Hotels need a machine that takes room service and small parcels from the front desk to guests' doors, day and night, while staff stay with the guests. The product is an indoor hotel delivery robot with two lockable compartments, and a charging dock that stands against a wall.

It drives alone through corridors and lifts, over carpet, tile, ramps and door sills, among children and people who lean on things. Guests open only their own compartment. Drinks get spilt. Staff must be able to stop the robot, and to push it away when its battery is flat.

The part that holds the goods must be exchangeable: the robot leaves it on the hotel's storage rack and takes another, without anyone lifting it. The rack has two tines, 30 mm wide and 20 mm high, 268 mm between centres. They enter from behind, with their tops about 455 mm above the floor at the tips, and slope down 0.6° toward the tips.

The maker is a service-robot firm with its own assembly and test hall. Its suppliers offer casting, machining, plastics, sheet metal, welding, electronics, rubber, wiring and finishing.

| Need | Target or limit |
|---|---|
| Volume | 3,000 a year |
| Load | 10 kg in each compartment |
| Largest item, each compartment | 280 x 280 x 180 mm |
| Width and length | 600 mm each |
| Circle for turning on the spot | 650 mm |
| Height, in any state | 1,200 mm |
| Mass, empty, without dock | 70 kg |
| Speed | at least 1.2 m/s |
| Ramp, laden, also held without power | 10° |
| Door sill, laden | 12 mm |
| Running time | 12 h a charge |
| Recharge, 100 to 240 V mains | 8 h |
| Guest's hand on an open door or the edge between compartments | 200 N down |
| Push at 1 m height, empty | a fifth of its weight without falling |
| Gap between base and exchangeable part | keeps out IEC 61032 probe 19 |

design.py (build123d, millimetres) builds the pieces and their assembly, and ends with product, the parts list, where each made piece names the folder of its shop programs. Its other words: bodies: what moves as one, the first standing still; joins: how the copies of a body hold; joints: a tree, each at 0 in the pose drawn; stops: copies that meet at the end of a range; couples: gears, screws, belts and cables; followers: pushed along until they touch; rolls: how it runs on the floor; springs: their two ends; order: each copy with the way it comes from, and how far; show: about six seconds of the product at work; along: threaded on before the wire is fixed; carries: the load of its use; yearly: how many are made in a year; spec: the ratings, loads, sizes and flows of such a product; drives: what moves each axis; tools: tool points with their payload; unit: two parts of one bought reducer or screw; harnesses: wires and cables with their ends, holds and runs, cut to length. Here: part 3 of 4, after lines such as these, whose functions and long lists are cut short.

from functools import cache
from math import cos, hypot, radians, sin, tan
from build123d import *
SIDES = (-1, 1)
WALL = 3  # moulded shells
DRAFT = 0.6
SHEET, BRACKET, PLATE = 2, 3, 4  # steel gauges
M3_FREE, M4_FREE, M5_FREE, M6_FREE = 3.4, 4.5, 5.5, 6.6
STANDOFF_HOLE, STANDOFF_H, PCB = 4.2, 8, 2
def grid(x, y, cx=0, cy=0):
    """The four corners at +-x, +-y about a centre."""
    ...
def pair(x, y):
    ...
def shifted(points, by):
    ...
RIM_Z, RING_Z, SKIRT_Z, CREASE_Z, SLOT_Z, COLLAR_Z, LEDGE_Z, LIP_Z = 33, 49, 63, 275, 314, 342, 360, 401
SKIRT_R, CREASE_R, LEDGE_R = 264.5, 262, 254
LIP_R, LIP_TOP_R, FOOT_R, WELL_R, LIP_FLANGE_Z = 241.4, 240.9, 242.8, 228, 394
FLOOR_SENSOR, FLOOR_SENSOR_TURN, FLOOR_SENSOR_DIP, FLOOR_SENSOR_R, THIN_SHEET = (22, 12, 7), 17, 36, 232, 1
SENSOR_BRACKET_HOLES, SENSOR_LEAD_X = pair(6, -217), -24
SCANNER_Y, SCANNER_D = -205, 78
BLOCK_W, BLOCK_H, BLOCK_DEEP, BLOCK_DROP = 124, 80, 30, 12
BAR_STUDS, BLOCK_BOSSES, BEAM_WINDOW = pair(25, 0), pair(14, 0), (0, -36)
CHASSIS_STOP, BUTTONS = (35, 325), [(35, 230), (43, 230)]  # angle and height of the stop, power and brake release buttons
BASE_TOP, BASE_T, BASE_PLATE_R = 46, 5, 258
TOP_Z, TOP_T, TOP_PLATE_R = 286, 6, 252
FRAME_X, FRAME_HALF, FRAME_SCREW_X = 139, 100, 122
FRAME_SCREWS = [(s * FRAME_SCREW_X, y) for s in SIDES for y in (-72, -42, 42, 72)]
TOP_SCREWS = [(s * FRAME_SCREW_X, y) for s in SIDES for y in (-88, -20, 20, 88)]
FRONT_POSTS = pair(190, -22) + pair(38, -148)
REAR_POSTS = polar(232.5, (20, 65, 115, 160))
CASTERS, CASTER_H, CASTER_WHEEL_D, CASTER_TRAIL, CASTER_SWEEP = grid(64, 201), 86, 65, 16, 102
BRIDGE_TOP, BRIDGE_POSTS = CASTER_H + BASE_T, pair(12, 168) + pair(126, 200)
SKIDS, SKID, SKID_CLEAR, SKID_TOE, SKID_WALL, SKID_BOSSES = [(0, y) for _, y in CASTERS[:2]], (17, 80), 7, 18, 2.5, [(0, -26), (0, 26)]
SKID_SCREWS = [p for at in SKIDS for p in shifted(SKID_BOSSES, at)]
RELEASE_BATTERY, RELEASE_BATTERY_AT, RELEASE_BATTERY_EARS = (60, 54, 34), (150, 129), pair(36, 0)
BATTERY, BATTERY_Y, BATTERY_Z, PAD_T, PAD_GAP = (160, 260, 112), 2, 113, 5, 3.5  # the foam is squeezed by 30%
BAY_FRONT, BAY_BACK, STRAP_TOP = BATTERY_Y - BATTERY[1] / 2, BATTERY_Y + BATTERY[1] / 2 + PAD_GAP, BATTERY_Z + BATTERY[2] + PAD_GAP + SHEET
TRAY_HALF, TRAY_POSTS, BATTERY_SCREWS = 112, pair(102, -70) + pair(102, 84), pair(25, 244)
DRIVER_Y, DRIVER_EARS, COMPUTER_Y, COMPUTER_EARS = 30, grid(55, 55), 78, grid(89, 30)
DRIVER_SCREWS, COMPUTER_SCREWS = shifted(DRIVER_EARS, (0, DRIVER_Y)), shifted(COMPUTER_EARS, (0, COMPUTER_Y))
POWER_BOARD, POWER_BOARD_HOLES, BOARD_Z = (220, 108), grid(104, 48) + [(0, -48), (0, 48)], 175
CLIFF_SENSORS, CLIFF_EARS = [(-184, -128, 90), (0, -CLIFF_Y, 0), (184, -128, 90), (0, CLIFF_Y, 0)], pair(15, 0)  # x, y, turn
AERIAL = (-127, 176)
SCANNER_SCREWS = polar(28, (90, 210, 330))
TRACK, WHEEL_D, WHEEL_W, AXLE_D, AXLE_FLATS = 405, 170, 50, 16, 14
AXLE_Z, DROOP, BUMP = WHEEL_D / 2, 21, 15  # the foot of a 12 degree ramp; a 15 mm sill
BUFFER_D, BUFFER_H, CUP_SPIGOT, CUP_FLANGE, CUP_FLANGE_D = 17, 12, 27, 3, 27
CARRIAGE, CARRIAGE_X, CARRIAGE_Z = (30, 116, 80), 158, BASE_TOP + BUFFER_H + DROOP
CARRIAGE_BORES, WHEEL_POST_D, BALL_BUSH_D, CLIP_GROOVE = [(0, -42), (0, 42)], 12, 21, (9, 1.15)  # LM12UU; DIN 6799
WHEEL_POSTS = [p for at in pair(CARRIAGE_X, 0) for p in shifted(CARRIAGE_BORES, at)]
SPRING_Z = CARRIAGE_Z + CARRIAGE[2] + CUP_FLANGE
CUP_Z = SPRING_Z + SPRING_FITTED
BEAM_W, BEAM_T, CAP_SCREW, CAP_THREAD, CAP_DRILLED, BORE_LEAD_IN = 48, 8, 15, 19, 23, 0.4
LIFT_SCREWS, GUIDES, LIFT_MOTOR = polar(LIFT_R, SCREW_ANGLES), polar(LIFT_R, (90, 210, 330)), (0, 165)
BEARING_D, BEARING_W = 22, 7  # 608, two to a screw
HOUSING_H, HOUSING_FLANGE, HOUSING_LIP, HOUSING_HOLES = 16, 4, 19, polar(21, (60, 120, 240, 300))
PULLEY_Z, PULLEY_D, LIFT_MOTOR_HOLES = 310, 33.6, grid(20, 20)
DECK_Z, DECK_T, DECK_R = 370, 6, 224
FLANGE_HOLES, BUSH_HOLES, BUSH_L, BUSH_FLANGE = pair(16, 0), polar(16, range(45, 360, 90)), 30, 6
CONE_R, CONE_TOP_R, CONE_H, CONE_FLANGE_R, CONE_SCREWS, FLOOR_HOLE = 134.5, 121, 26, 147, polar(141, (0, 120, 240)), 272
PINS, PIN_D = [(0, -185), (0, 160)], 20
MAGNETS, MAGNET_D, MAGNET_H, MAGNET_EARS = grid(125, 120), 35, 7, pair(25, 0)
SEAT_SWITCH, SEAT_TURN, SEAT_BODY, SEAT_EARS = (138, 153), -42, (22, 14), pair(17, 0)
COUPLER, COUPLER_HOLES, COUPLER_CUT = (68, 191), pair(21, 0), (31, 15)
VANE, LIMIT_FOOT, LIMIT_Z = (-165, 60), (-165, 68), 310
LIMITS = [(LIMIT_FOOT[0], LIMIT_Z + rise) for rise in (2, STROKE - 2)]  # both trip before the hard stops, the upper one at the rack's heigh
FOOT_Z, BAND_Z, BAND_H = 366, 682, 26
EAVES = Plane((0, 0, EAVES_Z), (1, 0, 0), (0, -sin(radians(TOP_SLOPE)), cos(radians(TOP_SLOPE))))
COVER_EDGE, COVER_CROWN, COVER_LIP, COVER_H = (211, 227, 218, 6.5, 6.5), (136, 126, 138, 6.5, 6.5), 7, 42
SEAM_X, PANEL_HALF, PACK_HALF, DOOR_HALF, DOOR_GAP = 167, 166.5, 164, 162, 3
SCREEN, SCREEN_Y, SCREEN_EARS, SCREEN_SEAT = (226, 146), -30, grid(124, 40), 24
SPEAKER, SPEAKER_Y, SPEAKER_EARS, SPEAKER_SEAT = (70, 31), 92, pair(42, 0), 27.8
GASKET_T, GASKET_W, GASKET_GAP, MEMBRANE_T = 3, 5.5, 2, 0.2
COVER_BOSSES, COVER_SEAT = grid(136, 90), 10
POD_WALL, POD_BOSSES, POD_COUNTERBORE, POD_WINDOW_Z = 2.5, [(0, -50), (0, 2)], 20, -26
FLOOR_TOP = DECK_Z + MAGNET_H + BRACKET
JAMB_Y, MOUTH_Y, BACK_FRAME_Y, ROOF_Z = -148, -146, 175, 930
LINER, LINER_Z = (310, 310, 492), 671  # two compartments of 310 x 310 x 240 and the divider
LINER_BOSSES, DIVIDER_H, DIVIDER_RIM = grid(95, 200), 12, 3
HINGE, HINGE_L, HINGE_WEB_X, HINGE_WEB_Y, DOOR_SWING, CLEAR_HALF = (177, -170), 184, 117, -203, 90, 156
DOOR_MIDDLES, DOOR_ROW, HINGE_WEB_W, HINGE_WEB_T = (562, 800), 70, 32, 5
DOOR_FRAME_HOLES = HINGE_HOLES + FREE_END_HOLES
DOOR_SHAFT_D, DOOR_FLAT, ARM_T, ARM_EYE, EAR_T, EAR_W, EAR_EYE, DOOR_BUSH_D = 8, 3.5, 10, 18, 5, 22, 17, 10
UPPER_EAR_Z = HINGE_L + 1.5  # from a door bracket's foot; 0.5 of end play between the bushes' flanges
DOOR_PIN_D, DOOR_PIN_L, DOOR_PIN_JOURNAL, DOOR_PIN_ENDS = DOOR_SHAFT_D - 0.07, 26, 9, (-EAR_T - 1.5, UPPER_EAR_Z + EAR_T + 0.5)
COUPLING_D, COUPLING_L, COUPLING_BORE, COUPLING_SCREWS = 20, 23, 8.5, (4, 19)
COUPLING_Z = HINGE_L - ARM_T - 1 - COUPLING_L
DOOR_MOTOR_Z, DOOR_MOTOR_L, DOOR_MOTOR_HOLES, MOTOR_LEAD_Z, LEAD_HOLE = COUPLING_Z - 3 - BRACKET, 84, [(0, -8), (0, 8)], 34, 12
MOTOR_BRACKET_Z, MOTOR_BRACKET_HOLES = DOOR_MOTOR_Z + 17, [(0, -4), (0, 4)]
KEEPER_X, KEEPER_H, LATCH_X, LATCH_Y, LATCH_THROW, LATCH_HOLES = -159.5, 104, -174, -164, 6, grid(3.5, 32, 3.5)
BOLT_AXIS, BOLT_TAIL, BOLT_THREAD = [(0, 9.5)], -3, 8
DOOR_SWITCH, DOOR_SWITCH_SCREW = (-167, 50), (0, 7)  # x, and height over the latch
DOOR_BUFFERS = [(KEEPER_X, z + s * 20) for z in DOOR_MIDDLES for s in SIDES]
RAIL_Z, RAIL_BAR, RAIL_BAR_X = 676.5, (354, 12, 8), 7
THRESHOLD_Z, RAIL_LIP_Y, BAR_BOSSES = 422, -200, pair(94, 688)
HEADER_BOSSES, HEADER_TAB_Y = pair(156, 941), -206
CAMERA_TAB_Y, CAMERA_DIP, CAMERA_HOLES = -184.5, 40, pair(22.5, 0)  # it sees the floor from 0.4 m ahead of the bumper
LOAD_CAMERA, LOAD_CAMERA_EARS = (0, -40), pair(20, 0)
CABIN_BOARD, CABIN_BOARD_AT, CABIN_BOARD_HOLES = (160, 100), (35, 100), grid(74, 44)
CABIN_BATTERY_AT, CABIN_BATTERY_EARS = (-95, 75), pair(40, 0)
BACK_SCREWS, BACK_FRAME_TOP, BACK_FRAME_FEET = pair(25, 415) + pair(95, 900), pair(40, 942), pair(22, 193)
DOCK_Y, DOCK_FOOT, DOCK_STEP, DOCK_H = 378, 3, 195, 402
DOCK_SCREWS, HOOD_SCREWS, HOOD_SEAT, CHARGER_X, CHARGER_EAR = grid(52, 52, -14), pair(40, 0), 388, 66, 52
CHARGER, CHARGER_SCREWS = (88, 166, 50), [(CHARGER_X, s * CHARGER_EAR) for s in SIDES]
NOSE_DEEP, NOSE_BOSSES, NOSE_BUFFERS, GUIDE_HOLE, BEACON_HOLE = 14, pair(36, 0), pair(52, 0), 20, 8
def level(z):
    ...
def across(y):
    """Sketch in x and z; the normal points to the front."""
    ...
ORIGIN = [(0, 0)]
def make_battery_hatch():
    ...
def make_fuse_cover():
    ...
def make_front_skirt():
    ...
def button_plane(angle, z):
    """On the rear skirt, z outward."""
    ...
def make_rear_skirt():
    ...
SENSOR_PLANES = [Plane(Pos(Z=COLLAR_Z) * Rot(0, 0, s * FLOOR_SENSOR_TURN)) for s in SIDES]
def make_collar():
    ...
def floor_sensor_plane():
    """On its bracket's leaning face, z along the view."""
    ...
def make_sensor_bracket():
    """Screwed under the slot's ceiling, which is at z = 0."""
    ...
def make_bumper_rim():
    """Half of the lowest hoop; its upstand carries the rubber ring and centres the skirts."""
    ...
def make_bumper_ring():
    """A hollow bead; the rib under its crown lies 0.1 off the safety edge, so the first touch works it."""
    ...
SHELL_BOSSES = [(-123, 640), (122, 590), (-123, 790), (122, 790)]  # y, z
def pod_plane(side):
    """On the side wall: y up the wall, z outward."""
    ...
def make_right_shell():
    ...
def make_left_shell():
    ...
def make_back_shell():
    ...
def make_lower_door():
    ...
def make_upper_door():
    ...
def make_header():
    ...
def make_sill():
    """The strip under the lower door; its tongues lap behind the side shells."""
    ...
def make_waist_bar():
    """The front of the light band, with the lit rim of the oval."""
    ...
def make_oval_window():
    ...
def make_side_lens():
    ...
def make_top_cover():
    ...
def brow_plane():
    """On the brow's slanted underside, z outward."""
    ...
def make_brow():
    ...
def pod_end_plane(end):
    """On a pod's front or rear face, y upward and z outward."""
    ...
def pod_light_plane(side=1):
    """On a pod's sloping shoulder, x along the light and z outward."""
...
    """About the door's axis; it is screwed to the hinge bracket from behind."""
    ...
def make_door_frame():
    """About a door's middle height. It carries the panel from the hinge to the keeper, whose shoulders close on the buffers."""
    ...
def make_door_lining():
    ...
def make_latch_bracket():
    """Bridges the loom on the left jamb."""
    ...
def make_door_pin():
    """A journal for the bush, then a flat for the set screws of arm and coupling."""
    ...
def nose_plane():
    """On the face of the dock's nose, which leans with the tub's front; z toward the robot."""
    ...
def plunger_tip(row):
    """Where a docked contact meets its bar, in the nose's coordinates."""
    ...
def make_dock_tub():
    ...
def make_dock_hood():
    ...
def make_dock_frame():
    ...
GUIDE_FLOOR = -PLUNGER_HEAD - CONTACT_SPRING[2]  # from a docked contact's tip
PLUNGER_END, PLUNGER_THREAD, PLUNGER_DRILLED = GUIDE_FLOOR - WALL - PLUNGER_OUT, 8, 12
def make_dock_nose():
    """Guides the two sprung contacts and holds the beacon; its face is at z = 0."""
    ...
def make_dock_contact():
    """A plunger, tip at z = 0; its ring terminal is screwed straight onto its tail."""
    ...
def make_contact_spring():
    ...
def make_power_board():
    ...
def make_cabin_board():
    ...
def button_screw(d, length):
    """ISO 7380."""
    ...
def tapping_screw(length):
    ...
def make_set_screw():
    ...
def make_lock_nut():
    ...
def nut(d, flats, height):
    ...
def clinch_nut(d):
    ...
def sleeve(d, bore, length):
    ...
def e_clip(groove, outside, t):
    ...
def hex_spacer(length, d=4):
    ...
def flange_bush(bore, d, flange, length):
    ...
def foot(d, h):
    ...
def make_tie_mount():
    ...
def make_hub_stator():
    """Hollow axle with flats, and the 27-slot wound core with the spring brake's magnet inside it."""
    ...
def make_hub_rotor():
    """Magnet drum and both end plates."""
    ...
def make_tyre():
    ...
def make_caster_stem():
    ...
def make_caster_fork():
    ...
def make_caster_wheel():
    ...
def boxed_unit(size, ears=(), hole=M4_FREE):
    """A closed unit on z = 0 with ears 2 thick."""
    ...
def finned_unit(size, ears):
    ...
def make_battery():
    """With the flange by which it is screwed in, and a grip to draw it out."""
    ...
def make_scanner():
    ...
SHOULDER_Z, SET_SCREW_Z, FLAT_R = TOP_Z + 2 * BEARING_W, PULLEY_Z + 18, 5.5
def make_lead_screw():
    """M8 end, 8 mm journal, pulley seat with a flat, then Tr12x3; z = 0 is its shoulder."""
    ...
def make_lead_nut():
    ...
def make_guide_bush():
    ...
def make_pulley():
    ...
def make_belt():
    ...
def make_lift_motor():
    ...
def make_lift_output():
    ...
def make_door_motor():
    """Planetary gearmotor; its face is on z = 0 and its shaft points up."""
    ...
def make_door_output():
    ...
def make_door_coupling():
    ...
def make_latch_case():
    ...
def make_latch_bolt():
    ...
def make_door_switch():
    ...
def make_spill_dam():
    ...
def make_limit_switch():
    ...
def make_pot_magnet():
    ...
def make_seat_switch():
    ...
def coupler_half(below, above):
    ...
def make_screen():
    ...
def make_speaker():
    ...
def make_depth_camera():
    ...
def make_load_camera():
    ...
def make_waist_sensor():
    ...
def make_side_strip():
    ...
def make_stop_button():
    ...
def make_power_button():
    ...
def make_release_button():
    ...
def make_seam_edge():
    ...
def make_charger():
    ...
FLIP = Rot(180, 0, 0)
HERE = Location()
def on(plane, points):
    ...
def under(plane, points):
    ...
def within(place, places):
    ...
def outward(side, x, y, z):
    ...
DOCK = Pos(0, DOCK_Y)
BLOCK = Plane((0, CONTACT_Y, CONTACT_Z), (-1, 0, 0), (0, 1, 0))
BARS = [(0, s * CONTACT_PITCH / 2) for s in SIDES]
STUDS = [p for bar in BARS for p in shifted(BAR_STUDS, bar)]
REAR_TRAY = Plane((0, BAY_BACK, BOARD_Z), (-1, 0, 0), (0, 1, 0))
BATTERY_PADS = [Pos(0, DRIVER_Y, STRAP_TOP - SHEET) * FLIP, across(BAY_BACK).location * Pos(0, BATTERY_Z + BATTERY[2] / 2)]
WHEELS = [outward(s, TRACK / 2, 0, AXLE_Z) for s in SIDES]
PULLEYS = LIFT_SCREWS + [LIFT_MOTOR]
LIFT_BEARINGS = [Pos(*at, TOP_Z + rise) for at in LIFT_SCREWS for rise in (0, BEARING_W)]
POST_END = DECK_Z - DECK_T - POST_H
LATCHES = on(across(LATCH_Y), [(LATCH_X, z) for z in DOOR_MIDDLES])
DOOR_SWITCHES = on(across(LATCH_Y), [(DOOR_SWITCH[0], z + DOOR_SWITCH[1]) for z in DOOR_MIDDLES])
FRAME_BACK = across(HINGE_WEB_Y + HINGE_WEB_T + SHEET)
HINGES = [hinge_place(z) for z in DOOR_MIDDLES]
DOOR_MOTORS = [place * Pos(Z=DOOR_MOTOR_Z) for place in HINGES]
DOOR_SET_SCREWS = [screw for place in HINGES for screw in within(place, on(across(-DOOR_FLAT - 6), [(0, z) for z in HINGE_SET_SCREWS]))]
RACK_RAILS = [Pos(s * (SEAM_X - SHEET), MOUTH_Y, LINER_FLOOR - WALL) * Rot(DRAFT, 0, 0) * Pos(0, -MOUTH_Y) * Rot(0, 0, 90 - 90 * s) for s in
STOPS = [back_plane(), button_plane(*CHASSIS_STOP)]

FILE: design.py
FLOOR_SENSORS = [plane.location * floor_sensor_plane().location for plane in SENSOR_PLANES]
COVER_INSIDE = EAVES.offset(COVER_H - WALL)
POD_LIGHTS = [pod_plane(s).location * pod_light_plane(s).location for s in SIDES]
POD_ENDS = [pod_plane(s).location * pod_end_plane(end).location for s in SIDES for end in SIDES]
POD_END_WALL = 1.1 * POD_WALL * pod_end_plane(1).z_dir.X
POD_LIGHT_WALL = 1.7 * POD_WALL * pod_light_plane().z_dir.Y
NOSE = Plane(DOCK * nose_plane().location)
PLUNGERS = [NOSE.location * Pos(plunger_tip(row)) for row in SIDES]
LOCK_NUTS = on(level(BRIDGE_TOP), CASTERS) + under(level(TOP_Z), LIFT_SCREWS)
# Ring terminals lie between two nuts on the bars' studs, and under the screw on each plunger's tail
TERMINALS = under(BLOCK.offset(-WALL - 3.2), STUDS[1::2]) + [place * Pos(Z=PLUNGER_END - 0.8) * FLIP for place in PLUNGERS]

# Tie mounts by name: the plane has x along the bundle, then the copy that it is stuck to
TIE_MOUNTS = {
    **{f"{hand} wheel": (Plane((s * (BATTERY[0] / 2 + 3), 0, 188), (0, 0, 1), (s, 0, 0)), "Battery strap-1") for hand, s in (("left", -1), ("right", 1))},
    **{f"{hand} wall {k}": (Plane((s * (FRAME_X - BRACKET), y, 140), (0, 1, 0), (-s, 0, 0)), f"Frame wall-{j}")
       for j, hand, s in ((1, "left", -1), (2, "right", 1)) for k, y in ((1, 75), (2, -70))},
    **{f"deck {k}": (Plane((x, y, DECK_Z - DECK_T), way, (0, 0, -1)), "Deck-1") for k, x, y, way in ((1, 168, 75, (0, 1, 0)), (2, 100, 0, (1, 0, 0)), (3, -80, 0, (1, 0, 0)))},
    **{f"hinge {k}": (Plane((HINGE[0], JAMB_Y + SHEET, z), (0, 0, 1), (0, 1, 0)), "Front frame-1") for k, z in enumerate((575, 715, 820, 905), 1)},
    **{f"riser {k}": (Plane((COUPLER[0], BACK_FRAME_Y + SHEET, z), (0, 0, 1), (0, 1, 0)), "Back frame-1") for k, z in enumerate(range(456, 901, 111), 1)},
    **{f"jamb {k}": (Plane((-175, JAMB_Y, z), (0, 0, 1), (0, -1, 0)), "Front frame-1") for k, z in enumerate((695, 745, 905), 1)},
    **{f"roof {k}": (Plane((x, y, ROOF_Z), (slant, 1, 0), (0, 0, 1)), "Roof-1") for k, x, y, slant in ((1, -55, -25, 0.6), (2, -110, -110, 1), (3, 115, -20, -0.3))},
    **{f"{hand} {name}": (Plane((s * SEAM_X, 45, z), (0, 0, 1), (s, 0, 0)), f"{hand.title()} wall-1")
       for hand, s in (("left", -1), ("right", 1)) for name, z in (("side", 918), ("strip", 790))},
}

# Screws by size, then by what they fasten; machine screws, set screws and the magnets' studs go in with medium thread locker.
# Screws that bear on plastic have a dry nylon patch in its place, for liquid locker cracks ABS
SCREWS = {
    "Screw M3x5": {
        "cabin coupler": on(level(FLOOR_TOP + 2), shifted(COUPLER_HOLES, COUPLER)),
        "latches": [latch * Pos(*p, 2) for latch in LATCHES for p in LATCH_HOLES]},
    "Screw M3x6": {
        "roof units": on(level(ROOF_Z + 2), shifted(LOAD_CAMERA_EARS, LOAD_CAMERA) + shifted(CABIN_BATTERY_EARS, CABIN_BATTERY_AT)),
        "cliff sensors": on(level(BASE_TOP + 2), CLIFF_SCREWS),
        "depth camera": under(camera_plane().offset(-SHEET), CAMERA_HOLES),
        "power board": on(REAR_TRAY.offset(STANDOFF_H + PCB), POWER_BOARD_HOLES),
        "cabin board": on(level(ROOF_Z - SHEET + STANDOFF_H + PCB), shifted(CABIN_BOARD_HOLES, CABIN_BOARD_AT))},
    "Screw M3x8": {
        "deck coupler": on(level(DECK_Z + 2), shifted(COUPLER_HOLES, COUPLER)),
        "seat switch": on(Plane(SEAT_PLACE).offset(2), SEAT_EARS),
        "motor brackets": [screw for place in HINGES for screw in within(place, under(across(JAMB_Y - HINGE[1]), shifted(MOTOR_BRACKET_HOLES, (0, MOTOR_BRACKET_Z))))],
        **{name: [motor * Pos(*p, BRACKET) for p in DOOR_MOTOR_HOLES] for name, motor in zip(("lower motor", "upper motor"), DOOR_MOTORS)}},
    "Screw M3x12": {
        "door switches": [place * Pos(*DOOR_SWITCH_SCREW, 9) for place in DOOR_SWITCHES],
        "scanner": under(level(TOP_Z - TOP_T), shifted(SCANNER_SCREWS, (0, SCANNER_Y)))},
    "Screw M4x6": {
        "driver": on(level(STRAP_TOP + 2), DRIVER_SCREWS),
        "computer": on(level(BASE_TOP + 2), COMPUTER_SCREWS),
        "release battery": on(level(BASE_TOP + 2), RELEASE_BATTERY_SCREWS),
        "back frame top": under(across(BACK_FRAME_Y + SHEET), BACK_FRAME_TOP),
        "charger": within(DOCK, on(level(DOCK_FOOT + WALL + PLATE + 2), CHARGER_SCREWS))},
    "Screw M4x8": {
        "limit bracket": on(level(TOP_Z + SHEET), LIMIT_SCREWS),
        "deck cover": on(level(DECK_Z + WALL), CONE_SCREWS),
        "dock contacts": [place * Pos(Z=0.8) for place in TERMINALS[2:]],
        "rim": on(level(RING_Z), RIM_SCREWS),
        "rear skirt": on(level(LIP_FLANGE_Z), REAR_POSTS),
        "vane": under(level(DECK_Z - DECK_T - SHEET), VANE_SCREWS),
        "back frame foot": on(level(FLOOR_TOP + SHEET), BACK_FRAME_FEET),
        "back shell": under(across(BACK_FRAME_Y + SHEET + 2.5), BACK_SCREWS),
        "dock frame": within(DOCK, under(level(DOCK_FOOT), DOCK_SCREWS)),
        "dock hood": within(DOCK, on(level(HOOD_SEAT + 2.5), HOOD_SCREWS))},
    "Screw M4x10": {
        "housings": on(level(TOP_Z + HOUSING_FLANGE), HOUSING_SCREWS),
        "magnets": on(level(DECK_Z + 3), MAGNET_SCREWS)},
    "Screw M4x12": {
        "guide bushes": on(level(TOP_Z + BUSH_FLANGE), BUSH_SCREWS),
        "collar": on(level(SLOT_Z + WALL), FRONT_POSTS),
        "lift motor": on(level(TOP_Z), shifted(LIFT_MOTOR_HOLES, LIFT_MOTOR)),
        "lead nuts": on(level(DECK_Z), NUT_SCREWS)},
    "Screw M5x8": {
        "frame walls": on(level(BASE_TOP + BRACKET), FRAME_SCREWS),
        "battery": on(across(BAY_FRONT - 2), BATTERY_SCREWS)},
    "Screw M5x12": {"top plate": on(level(TOP_Z), TOP_SCREWS)},
    "Screw M6x12": {
        "bridges": on(level(BRIDGE_TOP), CASTER_POSTS[2:]),
        "strap": on(level(BATTERY_Z + SHEET), TRAY_POSTS),
        "post feet": under(level(BASE_TOP - BASE_T), WHEEL_POSTS),
        "guide posts": on(level(DECK_Z), GUIDES),
        "stop collars": under(level(POST_END - BRACKET), GUIDES),
        "pins": under(level(DECK_Z - DECK_T), PINS)},
    "Screw M6x16": {
        "contact bracket": on(level(BRIDGE_TOP + BRACKET), CASTER_POSTS[:2]),
        "post heads": on(level(TOP_Z), WHEEL_POSTS)},
    "Screw M6x25": {"axle beam": under(level(AXLE_Z - AXLE_FLATS / 2 - BEAM_T), BEAM_SCREWS)},  # 8 N m
    "Long tapping screw": {
        "contact block": under(BLOCK.offset(-BLOCK_DEEP - BRACKET), BLOCK_BOSSES),
        "skids": on(level(BASE_TOP), SKID_SCREWS)},
    "Door screw": {name: under(FRAME_BACK, shifted(DOOR_FRAME_HOLES, (0, z))) for name, z in zip(("lower door", "upper door"), DOOR_MIDDLES)},
    "Pod screw": {name: under(pod_plane(s).offset(-WALL - 0.05), POD_BOSSES) for name, s in (("left pod", -1), ("right pod", 1))},
    "Tapping screw": {
        **{name: [outward(s, SEAM_X - SHEET, *p) * FLIP for p in SHELL_BOSSES] for name, s in (("left shell", -1), ("right shell", 1))},
        "dock nose": under(NOSE.offset(-NOSE_DEEP - WALL - 0.05), NOSE_BOSSES),
        "sensor brackets": [screw for plane in SENSOR_PLANES for screw in under(plane.offset(-THIN_SHEET), SENSOR_BRACKET_HOLES)],
        "header": under(across(HEADER_TAB_Y + SHEET), HEADER_BOSSES),
        "waist bar": under(across(RAIL_LIP_Y + SHEET), BAR_BOSSES),
        "top cover": under(EAVES.offset(COVER_SEAT - SHEET), COVER_BOSSES),
        "screen": under(EAVES.offset(SCREEN_SEAT - 2), shifted(SCREEN_EARS, (0, SCREEN_Y))),
        "speaker": under(EAVES.offset(SPEAKER_SEAT - 2), shifted(SPEAKER_EARS, (0, SPEAKER_Y))),
        "liner": under(across(BACK_FRAME_Y + SHEET), shifted(LINER_BOSSES, (0, LINER_Z)))},
}


def clinched(size, use, grip, *carriers):
    """Nuts behind the sheet under these screws, each with the copy that it is pressed into."""
    places = SCREWS[f"Screw {size}"][use]
    return [(place * Pos(0, 0, -grip) * FLIP, carriers[k * len(carriers) // len(places)]) for k, place in enumerate(places)]


CLINCH_NUTS = {
    3: clinched("M3x6", "roof units", 2 + SHEET, "Roof-1"),
    4: [*clinched("M4x6", "driver", 2 + SHEET, "Battery strap-1"),
        *clinched("M4x6", "back frame top", 2 * SHEET, "Roof-1"), *clinched("M4x8", "back frame foot", SHEET + BRACKET, "Cabin floor-1"),
        *clinched("M4x8", "back shell", 2.5 + SHEET, "Back frame-1")],
    5: [*clinched("M5x12", "top plate", TOP_T + BRACKET, "Frame wall-1", "Frame wall-2"), *clinched("M5x8", "battery", 2 + SHEET, "Battery strap-1")],
}


def copies(piece, places):
    return [place * piece for place in places]


def screw_copies(size, piece):
    return copies(piece, [place for places in SCREWS[size].values() for place in places])

if __name__ == "__main__":
    assembly = Compound(children=[
        HERE * make_base_plate(),  # Base plate-1
        *copies(boxed_unit((18, 14, 10), CLIFF_EARS, M3_FREE), CLIFF_PLACES),  # Cliff sensor
        *copies(make_skid(), on(level(0), SKIDS)),  # Skid
        Pos(*RELEASE_BATTERY_AT, BASE_TOP) * boxed_unit(RELEASE_BATTERY, RELEASE_BATTERY_EARS),  # Release battery-1
        *copies(hex_spacer(CASTER_H - BASE_TOP, 6), on(level(BASE_TOP), CASTER_POSTS)),  # Bridge post
        *copies(make_caster_bridge(), [Rot(0, 0, 180), HERE]),  # Caster bridge
        *copies(make_caster_stem(), on(level(CASTER_H), CASTERS)),  # Caster stem
        *copies(make_caster_fork(), on(level(CASTER_H), CASTERS)),  # Caster fork
        *copies(make_caster_wheel(), [outward(1, x, y + CASTER_TRAIL, CASTER_WHEEL_D / 2) for x, y in CASTERS]),  # Caster wheel
        *copies(make_lock_nut(), LOCK_NUTS),  # Lock nut
        *copies(make_frame_wall(), [Rot(0, 0, 180), HERE]),  # Frame wall
        *copies(hex_spacer(BATTERY_Z - SHEET - BASE_TOP, 6), on(level(BASE_TOP), TRAY_POSTS)),  # Tray post
        HERE * make_board_tray(),  # Board tray-1
        HERE * make_battery(),  # Battery-1
        *copies(make_battery_pad(), BATTERY_PADS),  # Battery pad
        HERE * make_battery_strap(),  # Battery strap-1
        Pos(0, DRIVER_Y, STRAP_TOP) * finned_unit((96, 130, 32), DRIVER_EARS),  # Wheel driver-1
        Pos(0, COMPUTER_Y, BASE_TOP) * finned_unit((160, 96, 42), COMPUTER_EARS),  # Computer-1
        Pos(*AERIAL, BRIDGE_TOP) * sleeve(32, 0, 40),  # Aerial-1
        *copies(sleeve(STANDOFF_HOLE, 3, STANDOFF_H), on(REAR_TRAY, POWER_BOARD_HOLES) + on(level(ROOF_Z - SHEET), shifted(CABIN_BOARD_HOLES, CABIN_BOARD_AT))),  # Standoff
        REAR_TRAY.offset(STANDOFF_H).location * make_power_board(),  # Power board-1
        HERE * make_contact_bracket(),  # Contact bracket-1
        BLOCK.location * make_contact_block(),  # Contact block-1
        BLOCK.location * Pos(*BEAM_WINDOW, -WALL) * FLIP * boxed_unit((30, 14, 6)),  # Dock receiver-1
        *copies(make_contact_bar(), on(BLOCK, BARS)),  # Contact bar
        *copies(sleeve(4, 0, 15), under(BLOCK.offset(SHEET), STUDS)),  # Contact stud
        *copies(nut(4, 7, 3.2), under(BLOCK.offset(-WALL), STUDS) + [place * Pos(Z=0.8) for place in TERMINALS[:2]]),  # Nut
        button_plane(*BUTTONS[0]).location * make_power_button(),  # Power button-1
        button_plane(*BUTTONS[1]).location * make_release_button(),  # Release button-1
        button_plane(*BUTTONS[1]).offset(-WALL - 0.25).location * FLIP * nut(16, 19, 3),  # Release nut-1
        *copies(make_wheel_post(), on(level(BASE_TOP), WHEEL_POSTS)),  # Wheel post
        *copies(e_clip(9, 18.5, 1.1), on(level(BASE_TOP + WHEEL_POST_GROOVE + 0.025), WHEEL_POSTS)),  # Shaft clip
        *copies(make_wheel_carriage(), on(level(CARRIAGE_Z), pair(CARRIAGE_X, 0))),  # Wheel carriage
        *copies(sleeve(BALL_BUSH_D - 0.02, WHEEL_POST_D + 0.01, BUSH_L), [Pos(*at, CARRIAGE_Z + rise) for rise in (0, CARRIAGE[2] - BUSH_L) for at in WHEEL_POSTS]),  # Ball bush
        Pos(Z=AXLE_Z - AXLE_FLATS / 2) * make_axle_beam(),  # Axle beam-1
        *copies(make_hub_stator(), WHEELS),  # Hub stator
        *copies(make_hub_rotor(), WHEELS),  # Hub rotor
        *copies(sleeve(32, 15.04, 8.95), [wheel * Rot(0, turn, 0) * Pos(0, 0, 14.55) for wheel in WHEELS for turn in (0, 180)]),  # Hub bearing
        *copies(make_tyre(), WHEELS),  # Tyre
        *copies(sleeve(BUFFER_D, WHEEL_POST_D - 0.5, BUFFER_H), [p for z in (BASE_TOP, CUP_Z - CUP_SPIGOT - BUFFER_H) for p in on(level(z), WHEEL_POSTS)]),  # Buffer
        *copies(make_spring(), on(level(SPRING_Z), WHEEL_POSTS)),  # Spring
        *copies(make_spring_cup(), under(level(SPRING_Z), WHEEL_POSTS) + on(level(CUP_Z), WHEEL_POSTS)),  # Spring cup
        HERE * make_top_plate(),  # Top plate-1
        Pos(0, SCANNER_Y, TOP_Z) * make_scanner(),  # Scanner-1
        *copies(make_bearing_housing(), on(level(TOP_Z), LIFT_SCREWS)),  # Bearing housing
        *copies(sleeve(BEARING_D, 12.6, BEARING_W), LIFT_BEARINGS),  # Bearing outer ring
        *copies(sleeve(12.5, 8, BEARING_W), LIFT_BEARINGS),  # Bearing inner ring
        *copies(make_lead_screw(), on(level(SHOULDER_Z), LIFT_SCREWS)),  # Lead screw
        *copies(make_lead_nut(), on(level(DECK_Z - DECK_T), LIFT_SCREWS)),  # Lead nut
        *copies(make_pulley(), on(level(PULLEY_Z), PULLEYS)),  # Pulley
        *copies(make_set_screw(), [outward(1, x + FLAT_R + 6, y, SET_SCREW_Z) for x, y in PULLEYS] + DOOR_SET_SCREWS),  # Set screw
        HERE * make_belt(),  # Belt-1
        Pos(*LIFT_MOTOR, TOP_Z - TOP_T) * make_lift_motor(),  # Lift motor-1
        Pos(*LIFT_MOTOR, TOP_Z - TOP_T) * make_lift_output(),  # Lift output-1
        *copies(make_guide_post(), under(level(DECK_Z - DECK_T), GUIDES)),  # Guide post
        *copies(make_guide_bush(), on(level(TOP_Z), GUIDES)),  # Guide bush
        *copies(make_stop_collar(), under(level(POST_END), GUIDES)),  # Stop collar
        HERE * make_limit_bracket(),  # Limit bracket-1
        *copies(make_limit_switch(), under(across(LIMIT_FOOT[1]), LIMITS)),  # Limit switch
        *copies(nut(8, 13, 4), on(across(LIMIT_FOOT[1]), LIMITS) + under(across(LIMIT_FOOT[1] + SHEET), LIMITS) + [button_plane(*BUTTONS[0]).offset(-WALL - 0.1).location * FLIP]),  # Thin nut
        HERE * make_limit_vane(),  # Limit vane-1
        HERE * make_deck(),  # Deck-1
        Pos(Z=DECK_Z) * make_deck_cover(),  # Deck cover-1
        SEAT_PLACE * make_seat_switch(),  # Seat switch-1
        *copies(make_locating_pin(), on(level(DECK_Z), PINS)),  # Locating pin
        *copies(make_pot_magnet(), on(level(DECK_Z), MAGNETS)),  # Pot magnet
        Pos(*COUPLER, DECK_Z) * coupler_half(12, 5),  # Deck coupler-1
        *copies(hex_spacer(SLOT_Z - WALL - TOP_Z), on(level(TOP_Z), FRONT_POSTS)),  # Front post
        *copies(hex_spacer(LIP_FLANGE_Z - WALL - TOP_Z), on(level(TOP_Z), REAR_POSTS)),  # Rear post
        *copies(make_bumper_rim(), [HERE, Rot(0, 0, 180)]),  # Bumper rim
        Pos(Z=RING_Z + 3) * sleeve(2 * (SKIRT_R - 1), 2 * (SKIRT_R - WALL), 8),  # Safety edge-1
        HERE * make_bumper_ring(),  # Bumper ring-1
        HERE * make_front_skirt(),  # Front skirt-1
        HERE * make_rear_skirt(),  # Rear skirt-1
        HERE * make_battery_hatch(),  # Battery hatch-1
        Rot(0, 0, 180) * make_fuse_cover(),  # Fuse cover-1
        HERE * make_collar(),  # Collar-1
        *copies(make_seam_edge(), [Pos(Z=LEDGE_Z), Pos(Z=LEDGE_Z) * Rot(0, 0, 180)]),  # Seam edge
        *copies(make_sensor_bracket(), [plane.location for plane in SENSOR_PLANES]),  # Sensor bracket
        *copies(boxed_unit(FLOOR_SENSOR), FLOOR_SENSORS),  # Floor sensor
        HERE * make_cabin_floor(),  # Cabin floor-1
        Pos(*COUPLER, FLOOR_TOP) * coupler_half(5, 8),  # Cabin coupler-1
        HERE * make_left_wall(),  # Left wall-1
        HERE * make_right_wall(),  # Right wall-1
        *copies(make_rack_rail(), RACK_RAILS),  # Rack rail
        HERE * make_front_frame(),  # Front frame-1
        HERE * make_threshold(),  # Threshold-1
        HERE * make_waist_rail(),  # Waist rail-1
        Pos(RAIL_BAR_X, JAMB_Y - RAIL_BAR[1] / 2, RAIL_Z - (SHEET + RAIL_BAR[2]) / 2) * make_rail_bar(),  # Rail bar-1
        *copies(make_latch_bracket(), [Pos(Z=z) for z in DOOR_MIDDLES]),  # Latch bracket
        HERE * make_roof(),  # Roof-1
        HERE * make_back_frame(),  # Back frame-1
        HERE * make_liner(),  # Liner-1
        HERE * make_spill_dam(),  # Spill dam-1
        Pos(0, MOUTH_Y + LINER[1], LEDGE_TOP) * Rot(DRAFT, 0, 0) * make_divider(),  # Divider-1
        *copies(make_hinge_bracket(), HINGES),  # Hinge bracket
        *copies(make_door_bracket(), HINGES),  # Door bracket
        *copies(make_door_arm(), [place * Pos(Z=z) for place in HINGES for z in (0, HINGE_L - ARM_T)]),  # Door arm
        *copies(make_motor_bracket(), HINGES),  # Motor bracket
        *copies(flange_bush(DOOR_SHAFT_D + 0.04, DOOR_BUSH_D, 15, 5.5), [place * ear for place in HINGES for ear in (Pos(Z=-1), Pos(Z=UPPER_EAR_Z) * FLIP)]),  # Door bush
        *copies(make_door_pin(), [place * Pos(Z=z) * Rot(0, turn, 0) for place in HINGES for z, turn in zip(DOOR_PIN_ENDS, (0, 180))]),  # Door pin
        *copies(make_door_coupling(), [place * Pos(Z=COUPLING_Z) for place in HINGES]),  # Door coupling
        *copies(make_door_motor(), DOOR_MOTORS),  # Door motor
        *copies(make_door_output(), DOOR_MOTORS),  # Door output
        *copies(make_door_frame(), [Pos(Z=z) for z in DOOR_MIDDLES]),  # Door frame
        *copies(make_latch_case(), LATCHES),  # Latch case
        *copies(make_latch_bolt(), LATCHES),  # Latch bolt
        *copies(make_door_switch(), DOOR_SWITCHES),  # Door switch
        *copies(foot(7, 3), under(across(LATCH_Y), DOOR_BUFFERS)),  # Door buffer
        *copies(make_door_lining(), under(FRAME_BACK, [(-9, z) for z in DOOR_MIDDLES])),  # Door lining
        HERE * make_lower_door(),  # Lower door-1
        HERE * make_upper_door(),  # Upper door-1
        HERE * make_left_shell(),  # Left shell-1
        HERE * make_right_shell(),  # Right shell-1
        HERE * make_back_shell(),  # Back shell-1
        *copies(make_stop_button(), [plane.location for plane in STOPS]),  # Stop button
        *copies(nut(22, 27, 5), [plane.offset(-WALL - sag).location * FLIP for plane, sag in zip(STOPS, (0, 0.45))]),  # Stop nut
        HERE * make_sill(),  # Sill-1
        HERE * make_header(),  # Header-1
        HERE * make_brow(),  # Brow-1
        brow_plane().location * make_brow_window(),  # Brow window-1
        HERE * make_waist_bar(),  # Waist bar-1
        HERE * make_oval_window(),  # Oval window-1
        across(RAIL_LIP_Y).location * Pos(0, BAND_Z) * make_waist_sensor(),  # Waist sensor-1
        *copies(boxed_unit((60, 10, 3)), on(across(RAIL_LIP_Y), pair(56, BAND_Z + 4))),  # Front strip
        *copies(make_side_lens(), [Pos(0, 0, 2 * BAND_Z) * Rot(0, 180, 0), HERE]),  # Side lens
        *copies(make_side_strip(), [Pos(0, 0, 2 * BAND_Z) * Rot(0, 180, 0), HERE]),  # Side strip
        pod_plane(-1).location * make_left_pod(),  # Left pod-1
        pod_plane(1).location * make_right_pod(),  # Right pod-1
        *copies(make_pod_lens(), POD_LIGHTS),  # Pod lens
        *copies(boxed_unit((76, 24, 3)), [place * Pos(0, 0, -POD_LIGHT_WALL) * FLIP for place in POD_LIGHTS]),  # Pod lamp
        *copies(make_pod_window(), POD_ENDS),  # Pod window
        *copies(boxed_unit((16, 38, 10)), [place * Pos(0, 0, -POD_END_WALL) * FLIP for place in POD_ENDS]),  # Range sensor
        camera_plane().location * make_depth_camera(),  # Depth camera-1
        Pos(*LOAD_CAMERA, ROOF_Z) * make_load_camera(),  # Load camera-1
        Pos(*CABIN_BATTERY_AT, ROOF_Z) * boxed_unit((68, 130, 40), CABIN_BATTERY_EARS, M3_FREE),  # Cabin battery-1
        Pos(*CABIN_BOARD_AT, ROOF_Z - SHEET + STANDOFF_H) * make_cabin_board(),  # Cabin board-1
        EAVES.location * make_top_cover(),  # Top cover-1
        EAVES.location * Pos(0, SCREEN_Y, SCREEN_SEAT - 2) * make_screen(),  # Screen-1
        EAVES.location * Pos(0, SPEAKER_Y, SPEAKER_SEAT - 2) * make_speaker(),  # Speaker-1
        COVER_INSIDE.location * Pos(0, SCREEN_Y) * FLIP * make_screen_gasket(),  # Screen gasket-1
        COVER_INSIDE.location * Pos(0, SPEAKER_Y) * FLIP * pane(*SPEAKER, MEMBRANE_T, 2),  # Speaker membrane-1
        COVER_INSIDE.location * Pos(0, SPEAKER_Y, -MEMBRANE_T) * FLIP * make_speaker_gasket(),  # Speaker gasket-1
        DOCK * make_dock_tub(),  # Dock tub-1
        DOCK * make_dock_hood(),  # Dock hood-1
        DOCK * make_dock_frame(),  # Dock frame-1
        DOCK * Pos(CHARGER_X, 0, DOCK_FOOT + WALL + PLATE) * Rot(0, 0, -90) * make_charger(),  # Charger-1
        NOSE.location * make_dock_nose(),  # Dock nose-1
        NOSE.location * Pos(*BEAM_WINDOW, -WALL) * FLIP * boxed_unit((30, 14, 6)),  # Beacon-1
        *copies(foot(12, 8), under(NOSE, NOSE_BUFFERS)),  # Dock buffer
        *copies(make_dock_contact(), PLUNGERS),  # Dock contact
        *copies(make_contact_spring(), [place * Pos(Z=GUIDE_FLOOR) for place in PLUNGERS]),  # Contact spring
        *copies(sleeve(9, 4.3, 0.8), [place * Pos(Z=PLUNGER_END) * FLIP for place in PLUNGERS]),  # Contact washer
        *copies(foot(10, 3), within(DOCK, on(level(DOCK_FOOT), grid(115, 65)))),  # Dock foot
        *screw_copies("Screw M3x5", button_screw(3, 5)),  # Screw M3x5
        *screw_copies("Screw M3x6", button_screw(3, 6)),  # Screw M3x6
        *screw_copies("Screw M3x8", button_screw(3, 8)),  # Screw M3x8
        *screw_copies("Screw M3x12", button_screw(3, 12)),  # Screw M3x12
        *screw_copies("Screw M4x6", button_screw(4, 6)),  # Screw M4x6
        *screw_copies("Screw M4x8", button_screw(4, 8)),  # Screw M4x8
        *screw_copies("Screw M4x10", button_screw(4, 10)),  # Screw M4x10
        *screw_copies("Screw M4x12", button_screw(4, 12)),  # Screw M4x12
        *screw_copies("Screw M5x8", button_screw(5, 8)),  # Screw M5x8
        *screw_copies("Screw M5x12", button_screw(5, 12)),  # Screw M5x12
        *screw_copies("Screw M6x12", button_screw(6, 12)),  # Screw M6x12
        *screw_copies("Screw M6x16", button_screw(6, 16)),  # Screw M6x16
        *screw_copies("Screw M6x25", button_screw(6, 25)),  # Screw M6x25
        *screw_copies("Tapping screw", tapping_screw(9.5)),  # Tapping screw
        *screw_copies("Long tapping screw", tapping_screw(13)),  # Long tapping screw
        *screw_copies("Door screw", tapping_screw(16)),  # Door screw
        *screw_copies("Pod screw", tapping_screw(32)),  # Pod screw
        *copies(clinch_nut(3), [place for place, _ in CLINCH_NUTS[3]]),  # Clinch nut M3
        *copies(clinch_nut(4), [place for place, _ in CLINCH_NUTS[4]]),  # Clinch nut M4
        *copies(clinch_nut(5), [place for place, _ in CLINCH_NUTS[5]]),  # Clinch nut M5
        *copies(make_tie_mount(), [plane.location for plane, _ in TIE_MOUNTS.values()]),  # Tie mount
    ])


# ---- The product
UP, DOWN, FRONT, BACK, LEFT, RIGHT = [0, 0, 1], [0, 0, -1], [0, -1, 0], [0, 1, 0], [-1, 0, 0], [1, 0, 0]
HANDS = ((1, "left", -1), (2, "right", 1))
TRIP = 500
DOORS = ((1, "lower"), (2, "upper"))
WHITE, BLACK, LIT, SMOKED = "#f1efe9 plastic", "#26231f plastic", "#35e8a8 plastic", "#0b0b0d plastic"
STEEL, THIN_STEEL, TURNING_STEEL = "mild steel S235", "steel DC01", "free-cutting steel 11SMnPb30"


def made(material, finish, *names):
    return {name: {"folder": name.lower().replace(" ", "_"), "material": material, "finish": finish} for name in names}


def unit(sold_as, grams, finish="black plastic", **more):
    return {"bought": sold_as, "grams": grams, "finish": finish, **more}


def threads(d, points, z0, z1, male=False, pitch=None):
    return [{"male": male, "d": d, "pitch": pitch or {3: 0.5, 4: 0.7, 6: 1, 8: 1.25}[d], "from": [*p, z0], "to": [*p, z1]} for p in points]


def spacer(length, d=4):
    return unit(f"hex spacer M{d} x {length}, male-female", round(0.1 * d * length), "zinc steel", material="steel", threads=threads(d, ORIGIN, 0, -6, True) + threads(d, ORIGIN, length, length - 10))


def n(name, *numbers):
    return [f"{name}-{k}" for k in numbers]


def first(*names):
    return [f"{name}-1" for name in names]


def screws(*uses):
    """The names of the screws that fasten these things."""
    return [f"{size}-{k}" for size, sets in SCREWS.items() for k, use in enumerate((u for u, places in sets.items() for _ in places), 1) if use in uses]


def put(names, way=UP, travel=60):
    return {"put": [names] if isinstance(names, str) else names, "from": list(way), "travel": travel}


def axis_of(place, sign=1):
    return list(Plane(place).z_dir * sign)


def fasten(use, travel=40):
    return put(screws(use), axis_of(next(sets[use][0] for sets in SCREWS.values() if use in sets)), travel)


def stick_mounts(*carriers):
    return [put(f"Tie mount-{k}", plane.z_dir, 8) for k, (plane, carrier) in enumerate(TIE_MOUNTS.values(), 1) if carrier in carriers]


def press_nuts(*carriers):
    return [put(f"Clinch nut M{d}-{k}", axis_of(place), 8) for d, nuts in CLINCH_NUTS.items() for k, (place, carrier) in enumerate(nuts, 1) if carrier in carriers]


def group(name, start, *steps):
    return {"group": name, "steps": [{"put": [start]}, *steps]}


def names_in(steps):
    return [name for step in steps for name in (names_in(step["steps"]) if "group" in step else step["put"]) if name[0] != "@"]


HUB = "hub servo motor 24 V 250 W, 170 mm tyre, 8.5 N m rated, 16 N m peak, 10 N m spring brake, Hall sensors and 4096-line encoder"
CASTER = "swivel caster 65 mm, polyurethane, M8 stem, 50 kg"
LEAD_SET = "lead screw Tr12x3 with machined end and bronze flange nut"
LIFT_DRIVE = "worm gear motor 24 V 60 W, 15:1, 200 rpm, 1.6 N m, with Hall encoder"
DOOR_DRIVE = "planetary gear motor 22 mm, 24 V 4 W, 600:1, 10 rpm, 1 N m, with Hall encoder, 1.5 N m slip clutch and 8 mm shaft in two ball bearings"
LATCH = "solenoid latch actuator 24 V 0.6 A, 12 N pull, 6 mm throw, bolt sprung out, its tail tapped for release by hand"
COUPLER_SET = "floating spring-pin docking connector, 10 poles, 5 A, with sunk contacts on the live side"

PIECES = {
    **made("ABS", WHITE, "Front skirt", "Rear skirt", "Collar", "Bumper rim", "Left shell", "Right shell", "Back shell", "Lower door", "Upper door", "Header", "Sill",
           "Left pod", "Right pod", "Dock tub", "Dock hood", "Battery hatch", "Fuse cover", "Deck cover"),
    **made("ABS", "#c9cbcc plastic", "Liner", "Divider", "Door lining"),
    **made("ABS", BLACK, "Top cover", "Brow"),
    **made("ABS V0", BLACK, "Contact block", "Dock nose"),
    **made("acetal (POM)", BLACK, "Spring cup", "Skid"),
    **made("rubber EPDM", "#1f3fae rubber", "Bumper ring"),
    **made("PC", LIT, "Waist bar", "Side lens"),
    **made("acrylic", LIT, "Pod lens"),
    **made("acrylic", SMOKED, "Oval window", "Pod window", "Brow window"),
    **made("foam", "black foam", "Battery pad", "Screen gasket", "Speaker gasket"),  # closed-cell EPDM, self-adhesive
    **made(STEEL, "zinc steel", "Base plate", "Frame wall", "Caster bridge", "Contact bracket", "Axle beam", "Stop collar", "Motor bracket", "Dock frame"),
    **made("structural steel S355", "zinc steel", "Door bracket", "Door arm"),
    **made(STEEL, "grey paint", "Front frame", "Rail bar", "Latch bracket", "Hinge bracket"),
    **made(THIN_STEEL, "zinc steel", "Battery strap", "Board tray", "Limit bracket", "Limit vane", "Back frame", "Sensor bracket"),
    **made(THIN_STEEL, "grey paint", "Cabin floor", "Left wall", "Right wall", "Threshold", "Waist rail", "Roof", "Door frame", "Rack rail"),
    **made("aluminium 5052-H32", "aluminium", "Deck", "Top plate"),
    **made("aluminium 6061-T6", "aluminium", "Wheel carriage", "Bearing housing"),
    **made(TURNING_STEEL, "zinc steel", "Locating pin", "Door pin"),
    **made("steel C45", "steel", "Guide post"),
    **made("spring steel", "blackened steel", "Spring", "Contact spring"),
    **made("hardened shaft steel", "steel", "Wheel post"),
    **made("brass C260", "nickel", "Contact bar"),
    **made("brass C360", "silver", "Dock contact"),
    **made("FR4", "green", "Power board", "Cabin board"),
    **{size: {"bought": "ISO7380 " + size.split()[1]} for size in SCREWS if size.startswith("Screw")},
    **{f"Clinch nut M{d}": {"bought": f"CLINCH M{d}"} for d in CLINCH_NUTS},
    **{name: {"bought": size} for name, size in {
        "Tapping screw": "TAPPING 3.5x9.5", "Long tapping screw": "TAPPING 3.5x13", "Door screw": "TAPPING 3.5x16", "Pod screw": "TAPPING 3.5x32",
        "Set screw": "ISO4026 M4x6", "Lock nut": "ISO7040 M8", "Nut": "ISO4032 M4",
        "Standoff": "STANDOFF M3x8", "Contact stud": "STUD M4x15", "Shaft clip": "DIN6799 9", "Thin nut": "ISO4035 M8x1",
        "Bearing outer ring": "BEARING 608", "Bearing inner ring": "BEARING 608", "Dock foot": "FOOT 10x3", "Door buffer": "FOOT 7x3", "Dock buffer": "FOOT 12x8", "Contact washer": "ISO7089 M4"}.items()},
    "Tie mount": unit("self-adhesive cable tie mount 19 x 19", 1, "white plastic", material="PA6"),
    "Front post": spacer(SLOT_Z - WALL - TOP_Z),
    "Rear post": spacer(LIP_FLANGE_Z - WALL - TOP_Z),
    "Bridge post": spacer(CASTER_H - BASE_TOP, 6),
    "Tray post": spacer(BATTERY_Z - SHEET - BASE_TOP, 6),
    "Hub stator": unit(HUB, 2200, "copper", material="steel"),
    "Hub rotor": unit(HUB, 1200, "aluminium", material="aluminium"),
    "Hub bearing": unit(HUB, 30, "steel", material="steel"),
    "Tyre": unit(HUB, 460, "black rubber", material="rubber"),
    "Caster stem": unit(CASTER, 55, "zinc steel", material="steel", threads=threads(8, ORIGIN, 0, 15, True)),
    "Caster fork": unit(CASTER, 110, "zinc steel", material="steel"),
    "Caster wheel": unit(CASTER, 80, "dark grey plastic"),
    "Ball bush": unit("linear ball bush LM12UU", 38, "steel", material="steel"),
    "Door bush": unit("polymer flange bush 8 x 10 x 5.5", 0.4, "dark grey plastic", material="acetal (POM)"),
    "Door coupling": unit("Oldham coupling 20 x 23, bores 8 and 8, 1.7 N m", 16, "aluminium", material="aluminium",
                          threads=[{"male": False, "d": 4, "pitch": 0.7, "from": [0, -COUPLING_D / 2, z], "to": [0, -DOOR_FLAT, z]} for z in COUPLING_SCREWS]),
    "Buffer": unit("rubber buffer sleeve 17 x 11.5 x 12", 2, "black rubber", material="rubber"),
    "Lead screw": unit(LEAD_SET, 85, "steel", material="steel", threads=threads(8, ORIGIN, -13, -25, True)),
    "Lead nut": unit(LEAD_SET, 115, "bronze", material="bronze", threads=threads(4, FLANGE_HOLES, 0, -6)),
    "Guide bush": unit("flanged linear ball bush LMF12UU", 76, "steel", material="steel"),
    "Pulley": unit("toothed pulley HTD 3M, 36 teeth, bore 12", 38, "aluminium", material="aluminium",
                   threads=[{"male": False, "d": 4, "pitch": 0.7, "from": [12, 0, SET_SCREW_Z - PULLEY_Z], "to": [5.5, 0, SET_SCREW_Z - PULLEY_Z]}]),
    "Belt": unit("toothed belt HTD 780-3M-9", 18, "black rubber", material="rubber"),
    "Lift motor": unit(LIFT_DRIVE, 850, "zinc steel", material="steel", threads=threads(4, LIFT_MOTOR_HOLES, 0, -9)),
    "Lift output": unit(LIFT_DRIVE, 150, "steel", material="steel"),
    "Door motor": unit(DOOR_DRIVE, 160, "zinc steel", material="steel", threads=threads(3, DOOR_MOTOR_HOLES, 0, -6)),
    "Door output": unit(DOOR_DRIVE, 17, "steel", material="steel"),
    "Latch case": unit(LATCH, 110, "zinc steel", material="steel"),
    "Latch bolt": unit(LATCH, 8, "nickel", material="steel",
                       threads=[{"male": False, "d": 3, "pitch": 0.5, "from": [BOLT_TAIL, *BOLT_AXIS[0]], "to": [BOLT_TAIL + BOLT_THREAD, *BOLT_AXIS[0]]}]),
    "Limit switch": unit("inductive proximity switch M8, NPN, 10-30 V", 14, "nickel", threads=threads(8, ORIGIN, -6.5, 25.5, True, 1)),
    "Power button": unit("latching push button 8 mm, 36 V 1 A, with plug", 5, "nickel", threads=threads(8, ORIGIN, 0, -14, True, 1)),
    "Release button": unit("key switch 16 mm, two latching positions, one closing and one opening contact, 36 V 3 A, with plug", 22, "nickel", threads=threads(16, ORIGIN, 0, -22, True, 1)),
    "Release nut": unit("panel nut M16x1", 3, "nickel", threads=threads(16, ORIGIN, 0, 3, pitch=1)),
    "Pot magnet": unit("permanent-electro holding magnet 35 x 29 with flange, 200 N without current, let go by 24 V 0.2 A", 200, "nickel", material="steel"),
    "Seat switch": unit("safety plunger switch, two normally closed contacts with positive opening, 3 A", 20),
    "Door switch": unit("inductive proximity sensor 8 x 9 x 23, NPN, 10-30 V, 4 mm range", 6),
    "Safety edge": unit("self-adhesive ribbon safety edge 8 x 2 with 8k2 end resistor", 40, "black rubber", material="rubber"),
    "Seam edge": unit("self-adhesive miniature safety edge 11 x 4, 15 N, 2 mm overtravel, with 8k2 end resistor", 28, "#e4e2dc rubber", material="rubber"),
    "Floor sensor": unit("time-of-flight range camera module 5 V, 8 x 8 zones, 60 x 45 degrees, 3 m, 15 Hz, serial output", 3),
    "Cliff sensor": unit("infrared cliff sensor module 5 V", 6),
    "Dock receiver": unit("two-channel infrared docking receiver module 5 V", 4),
    "Beacon": unit("infrared docking beacon module 5 V, two coded beams", 4),
    "Aerial": unit("self-adhesive 4G and Wi-Fi aerial 32 x 40 with SMA lead", 35),
    "Spill dam": unit("self-adhesive silicone dam strip 22 x 4", 18, "#c9cbcc rubber", material="silicone"),
    "Deck coupler": unit(COUPLER_SET, 16),
    "Cabin coupler": unit(COUPLER_SET, 12),
    "Battery": unit("LiFePO4 battery pack 25.6 V 30 Ah with protection board, thermistor, CAN charge gauge and switch input", 6800, "#2a4f9a plastic"),
    "Cabin battery": unit("LiFePO4 battery pack 25.6 V 3 Ah with charge limiter, protection board and thermistor", 720, "#2a4f9a plastic"),
    "Release battery": unit("LiFePO4 battery pack 25.6 V 0.6 Ah with charge limiter, protection board and thermistor", 180, "#2a4f9a plastic"),

    "Wheel driver": unit("dual hub servo driver 24 V, 2 x 15 A, CAN, with quick-stop input", 430, "black paint", material="aluminium"),
    "Computer": unit("fanless navigation computer 24 V 15 W with inertial sensor, CAN, 4G and Wi-Fi", 800, "dark grey paint", material="aluminium"),
    "Scanner": unit("laser scanner 25 m, 5 V 2 W", 220, SMOKED, threads=threads(3, SCANNER_SCREWS, 0, 7)),
    "Screen": unit("10.1 inch touchscreen computer 24 V 10 W with 4G, Wi-Fi, CAN and amplifier", 680, "#30343c plastic"),
    "Speaker": unit("boxed speaker 8 ohm 3 W", 30),
    "Speaker membrane": unit("self-adhesive waterproof acoustic membrane 70 x 31, IP67", 0.3, "black fabric", material="fabric"),
    "Depth camera": unit("USB depth camera 90 x 25 x 25, 5 V 2 W", 72, "aluminium", threads=threads(3, CAMERA_HOLES, 0, 6)),
    "Load camera": unit("USB wide-angle camera module 5 V 1 W", 18),
    "Waist sensor": unit("infrared presence sensor module 5 V", 8, "grey plastic"),
    "Range sensor": unit("time-of-flight range sensor module 5 V", 6),
    "Pod lamp": unit("RGB LED module 5 V 0.5 W, self-adhesive", 6, "white plastic"),
    "Front strip": unit("RGB LED bar 5 V 0.5 W, self-adhesive", 3, "white plastic"),
    "Side strip": unit("flexible RGB LED strip 5 V 2 W, self-adhesive", 8, "white plastic"),
    "Stop button": unit("emergency stop button 22 mm, three normally closed contacts with positive opening, 3 A", 35, "#8c1612 plastic", threads=threads(22, ORIGIN, 0, -26, True, 1)),
    "Stop nut": unit("panel nut M22x1", 6, "nickel", threads=threads(22, ORIGIN, 0, 5, pitch=1)),
    "Charger": unit("enclosed battery charger 100-240 V to 29.2 V 6 A with fused C14 inlet and 5 V output, off until it senses the robot's resistor", 850),
}


def bushes_in(k):
    return group(f"carriage {k}", f"Wheel carriage-{k}", put(n("Ball bush", 2 * k - 1, 2 * k), DOWN, 35), put(n("Ball bush", 2 * k + 3, 2 * k + 4), UP, 35))


def shell_steps(k, hand, s):
    name, light, ends = hand.title(), POD_LIGHTS[k - 1], ((2 * k - 1, POD_ENDS[2 * k - 2]), (2 * k, POD_ENDS[2 * k - 1]))
    pod = group(f"{hand} pod", f"{name} pod-1", put(f"Pod lens-{k}", axis_of(light), 10), put(f"Pod lamp-{k}", axis_of(pod_plane(s).location, -1)),
                *(step for j, end in ends for step in (put(f"Pod window-{j}", axis_of(end), 10), put(f"Range sensor-{j}", axis_of(pod_plane(s).location, -1)))))
    return [group(f"{hand} side", f"{name} shell-1", put(f"Side strip-{k}", [s, 0, 0]), put(f"Side lens-{k}", [s, 0, 0]),
                  pod, put(f"@{hand} pod", pod_plane(s).z_dir, 20), fasten(f"{hand} pod")),
            put(f"@{hand} side", [s, 0, 0], 100), fasten(f"{hand} shell")]


def drive_steps(k, door):
    return [put(f"Door bush-{2 * k - 1}", UP, 10), put(f"Door bush-{2 * k}", DOWN, 10),
            group(f"{door} drive", f"Motor bracket-{k}", put([f"Door motor-{k}", f"Door output-{k}"], DOWN, 20), fasten(f"{door} motor"), put(f"Door coupling-{k}", UP, 30)),
            put(f"@{door} drive", LEFT)]


def door_steps(k, door):
    """The arms go round the stop finger and between the ears, and a pin comes in from each end."""
    return [group(f"{door} door", f"Door bracket-{k}", put(n("Door arm", 2 * k - 1, 2 * k), BACK, 20)), {"put": [f"@{door} door"], "path": [[-EAR_W, 0, 0], [0, -100, 0]]},
            *({"put": [f"Door pin-{2 * k - j}"], "path": [[0, 0, way * (DOOR_PIN_L + 1)], [0, -60, 0]]} for j, way in ((1, -1), (0, 1))),
            put(n("Set screw", *range(4 * k + 1, 4 * k + 5)), FRONT, 10),
            group(f"{door} frame", f"Door frame-{k}", put(f"Door lining-{k}", BACK, 10)), {"put": [f"@{door} frame"], "path": [[6, 0, 0], [0, 400, 0]]}]


FOUR = (1, 2, 3, 4)
AXLE_STEPS = [
    group("axle", "Axle beam-1", *(put([f"Hub stator-{k}", f"Hub rotor-{k}", f"Tyre-{k}", *n("Hub bearing", 2 * k - 1, 2 * k)]) for k in (1, 2)),
          *(step for k in (1, 2) for step in (bushes_in(k), put(f"@carriage {k}"))), fasten("axle beam")),
    put("@axle", UP, 300), put(n("Spring cup", *FOUR), UP, 130)]

CHASSIS_STEPS = [
    {"put": ["Base plate-1"]}, put(n("Skid", 1, 2), DOWN), fasten("skids"), put(n("Cliff sensor", *FOUR)), fasten("cliff sensors"),
    put("Bumper rim-1", UP, 20), put("Bumper rim-2", UP, 20), fasten("rim"), put("Release battery-1"), fasten("release battery"),
    put("Computer-1"), fasten("computer"), put(n("Bridge post", *range(1, 9)) + n("Tray post", *FOUR), UP, 10),
    put(n("Caster bridge", 1, 2)), fasten("bridges"), put("Contact bracket-1"), fasten("contact bracket"),
    *(put([f"Caster {part}-{k}" for part in ("stem", "fork", "wheel")], DOWN, 80) for k in FOUR), put(n("Lock nut", *FOUR), UP, 20),
    put(n("Wheel post", *FOUR)), fasten("post feet"), put(n("Buffer", *FOUR), UP, 240), *AXLE_STEPS, put(n("Spring", *FOUR), UP, 130),
    *(step for k in FOUR for step in (group(f"cup {k}", f"Spring cup-{k + 4}", put(f"Buffer-{k + 4}", DOWN, 20)), put(f"@cup {k}", UP, 90))), put(n("Shaft clip", *FOUR), LEFT, 25),
    *(step for k in (1, 2) for step in (group(f"wall {k}", f"Frame wall-{k}", *press_nuts(f"Frame wall-{k}")), put(f"@wall {k}"))), fasten("frame walls"),
    group("tray", "Board tray-1", put(n("Standoff", *range(1, 7)), FRONT, 12), put("Battery pad-2", FRONT)), put("@tray", FRONT, 300),
    group("strap", "Battery strap-1", *press_nuts("Battery strap-1"), put("Battery pad-1", DOWN, 120)), put("@strap", FRONT, 240), fasten("strap"),
    *stick_mounts("Battery strap-1", "Frame wall-1", "Frame wall-2"),
    put("Wheel driver-1", UP, 80), fasten("driver"), put("Aerial-1"), put("Power board-1", BACK), fasten("power board"), {"put": ["Safety edge-1"], "in_place": "wound"},
    group("contacts", "Contact block-1", *(step for k in (1, 2) for step in (
        group(f"bar {k}", f"Contact bar-{k}", put(n("Contact stud", 2 * k - 1, 2 * k), BACK, 15)), put(f"@bar {k}", BACK, 15))),
        put(n("Nut", 1, 2, 3, 4), FRONT, 30), put(n("Nut", 5, 6), FRONT, 30), put("Dock receiver-1", FRONT, 30)),
    put("@contacts", BACK), fasten("contact block"),
    group("lift", "Top plate-1", put("Scanner-1"), fasten("scanner"), put(first("Lift motor", "Lift output"), DOWN), fasten("lift motor"),
          *(put([f"Bearing outer ring-{k}", f"Bearing inner ring-{k}"], UP, 20) for k in range(1, 7)),
          put(n("Bearing housing", 1, 2, 3)), fasten("housings"), put(n("Guide bush", 1, 2, 3)), fasten("guide bushes"),
          *(put([f"Lead screw-{k}"], UP, 30) for k in (1, 2, 3)), put(n("Lock nut", 5, 6, 7), DOWN, 20),
          put(n("Pulley", 1, 2, 3, 4), UP, 100), put(n("Set screw", 1, 2, 3, 4), RIGHT, 10), {"put": ["Belt-1"], "in_place": "wound"},  # an endless belt, dropped over the pulleys slack
          put(n("Lead nut", 1, 2, 3), UP, 70), put(n("Guide post", 1, 2, 3), UP, 90), put(n("Stop collar", 1, 2, 3), DOWN), fasten("stop collars"),
          put("Limit bracket-1"), fasten("limit bracket"), put(n("Limit switch", 1, 2), BACK, 20), put(n("Thin nut", 1, 2), FRONT, 12), put(n("Thin nut", 3, 4), BACK, 30),
          put(n("Front post", 1, 2, 3, 4) + n("Rear post", 1, 2, 3, 4), UP, 10)),
    put("@lift", UP, 100), fasten("top plate"), fasten("post heads"),
    put("Bumper ring-1", UP, 400), put("Front skirt-1", UP, 360),
    group("collar", "Collar-1", put("Seam edge-1"), *(step for k, place in enumerate(FLOOR_SENSORS, 1) for step in (
        group(f"floor sensor {k}", f"Sensor bracket-{k}", put(f"Floor sensor-{k}", axis_of(place), 10)), put(f"@floor sensor {k}", DOWN, 20))), fasten("sensor brackets")),
    put("@collar", UP, 120), fasten("collar"),
    group("deck", "Deck-1", put(n("Locating pin", 1, 2)), fasten("pins"),
          put(n("Pot magnet", *FOUR), UP, 30), fasten("magnets"), put("Deck coupler-1"), fasten("deck coupler"), put("Limit vane-1", DOWN), fasten("vane"),
          *stick_mounts("Deck-1"), put("Seat switch-1"), fasten("seat switch")),
    put("@deck", UP, 120), fasten("guide posts"), fasten("lead nuts"), put("Deck cover-1"), fasten("deck cover"),
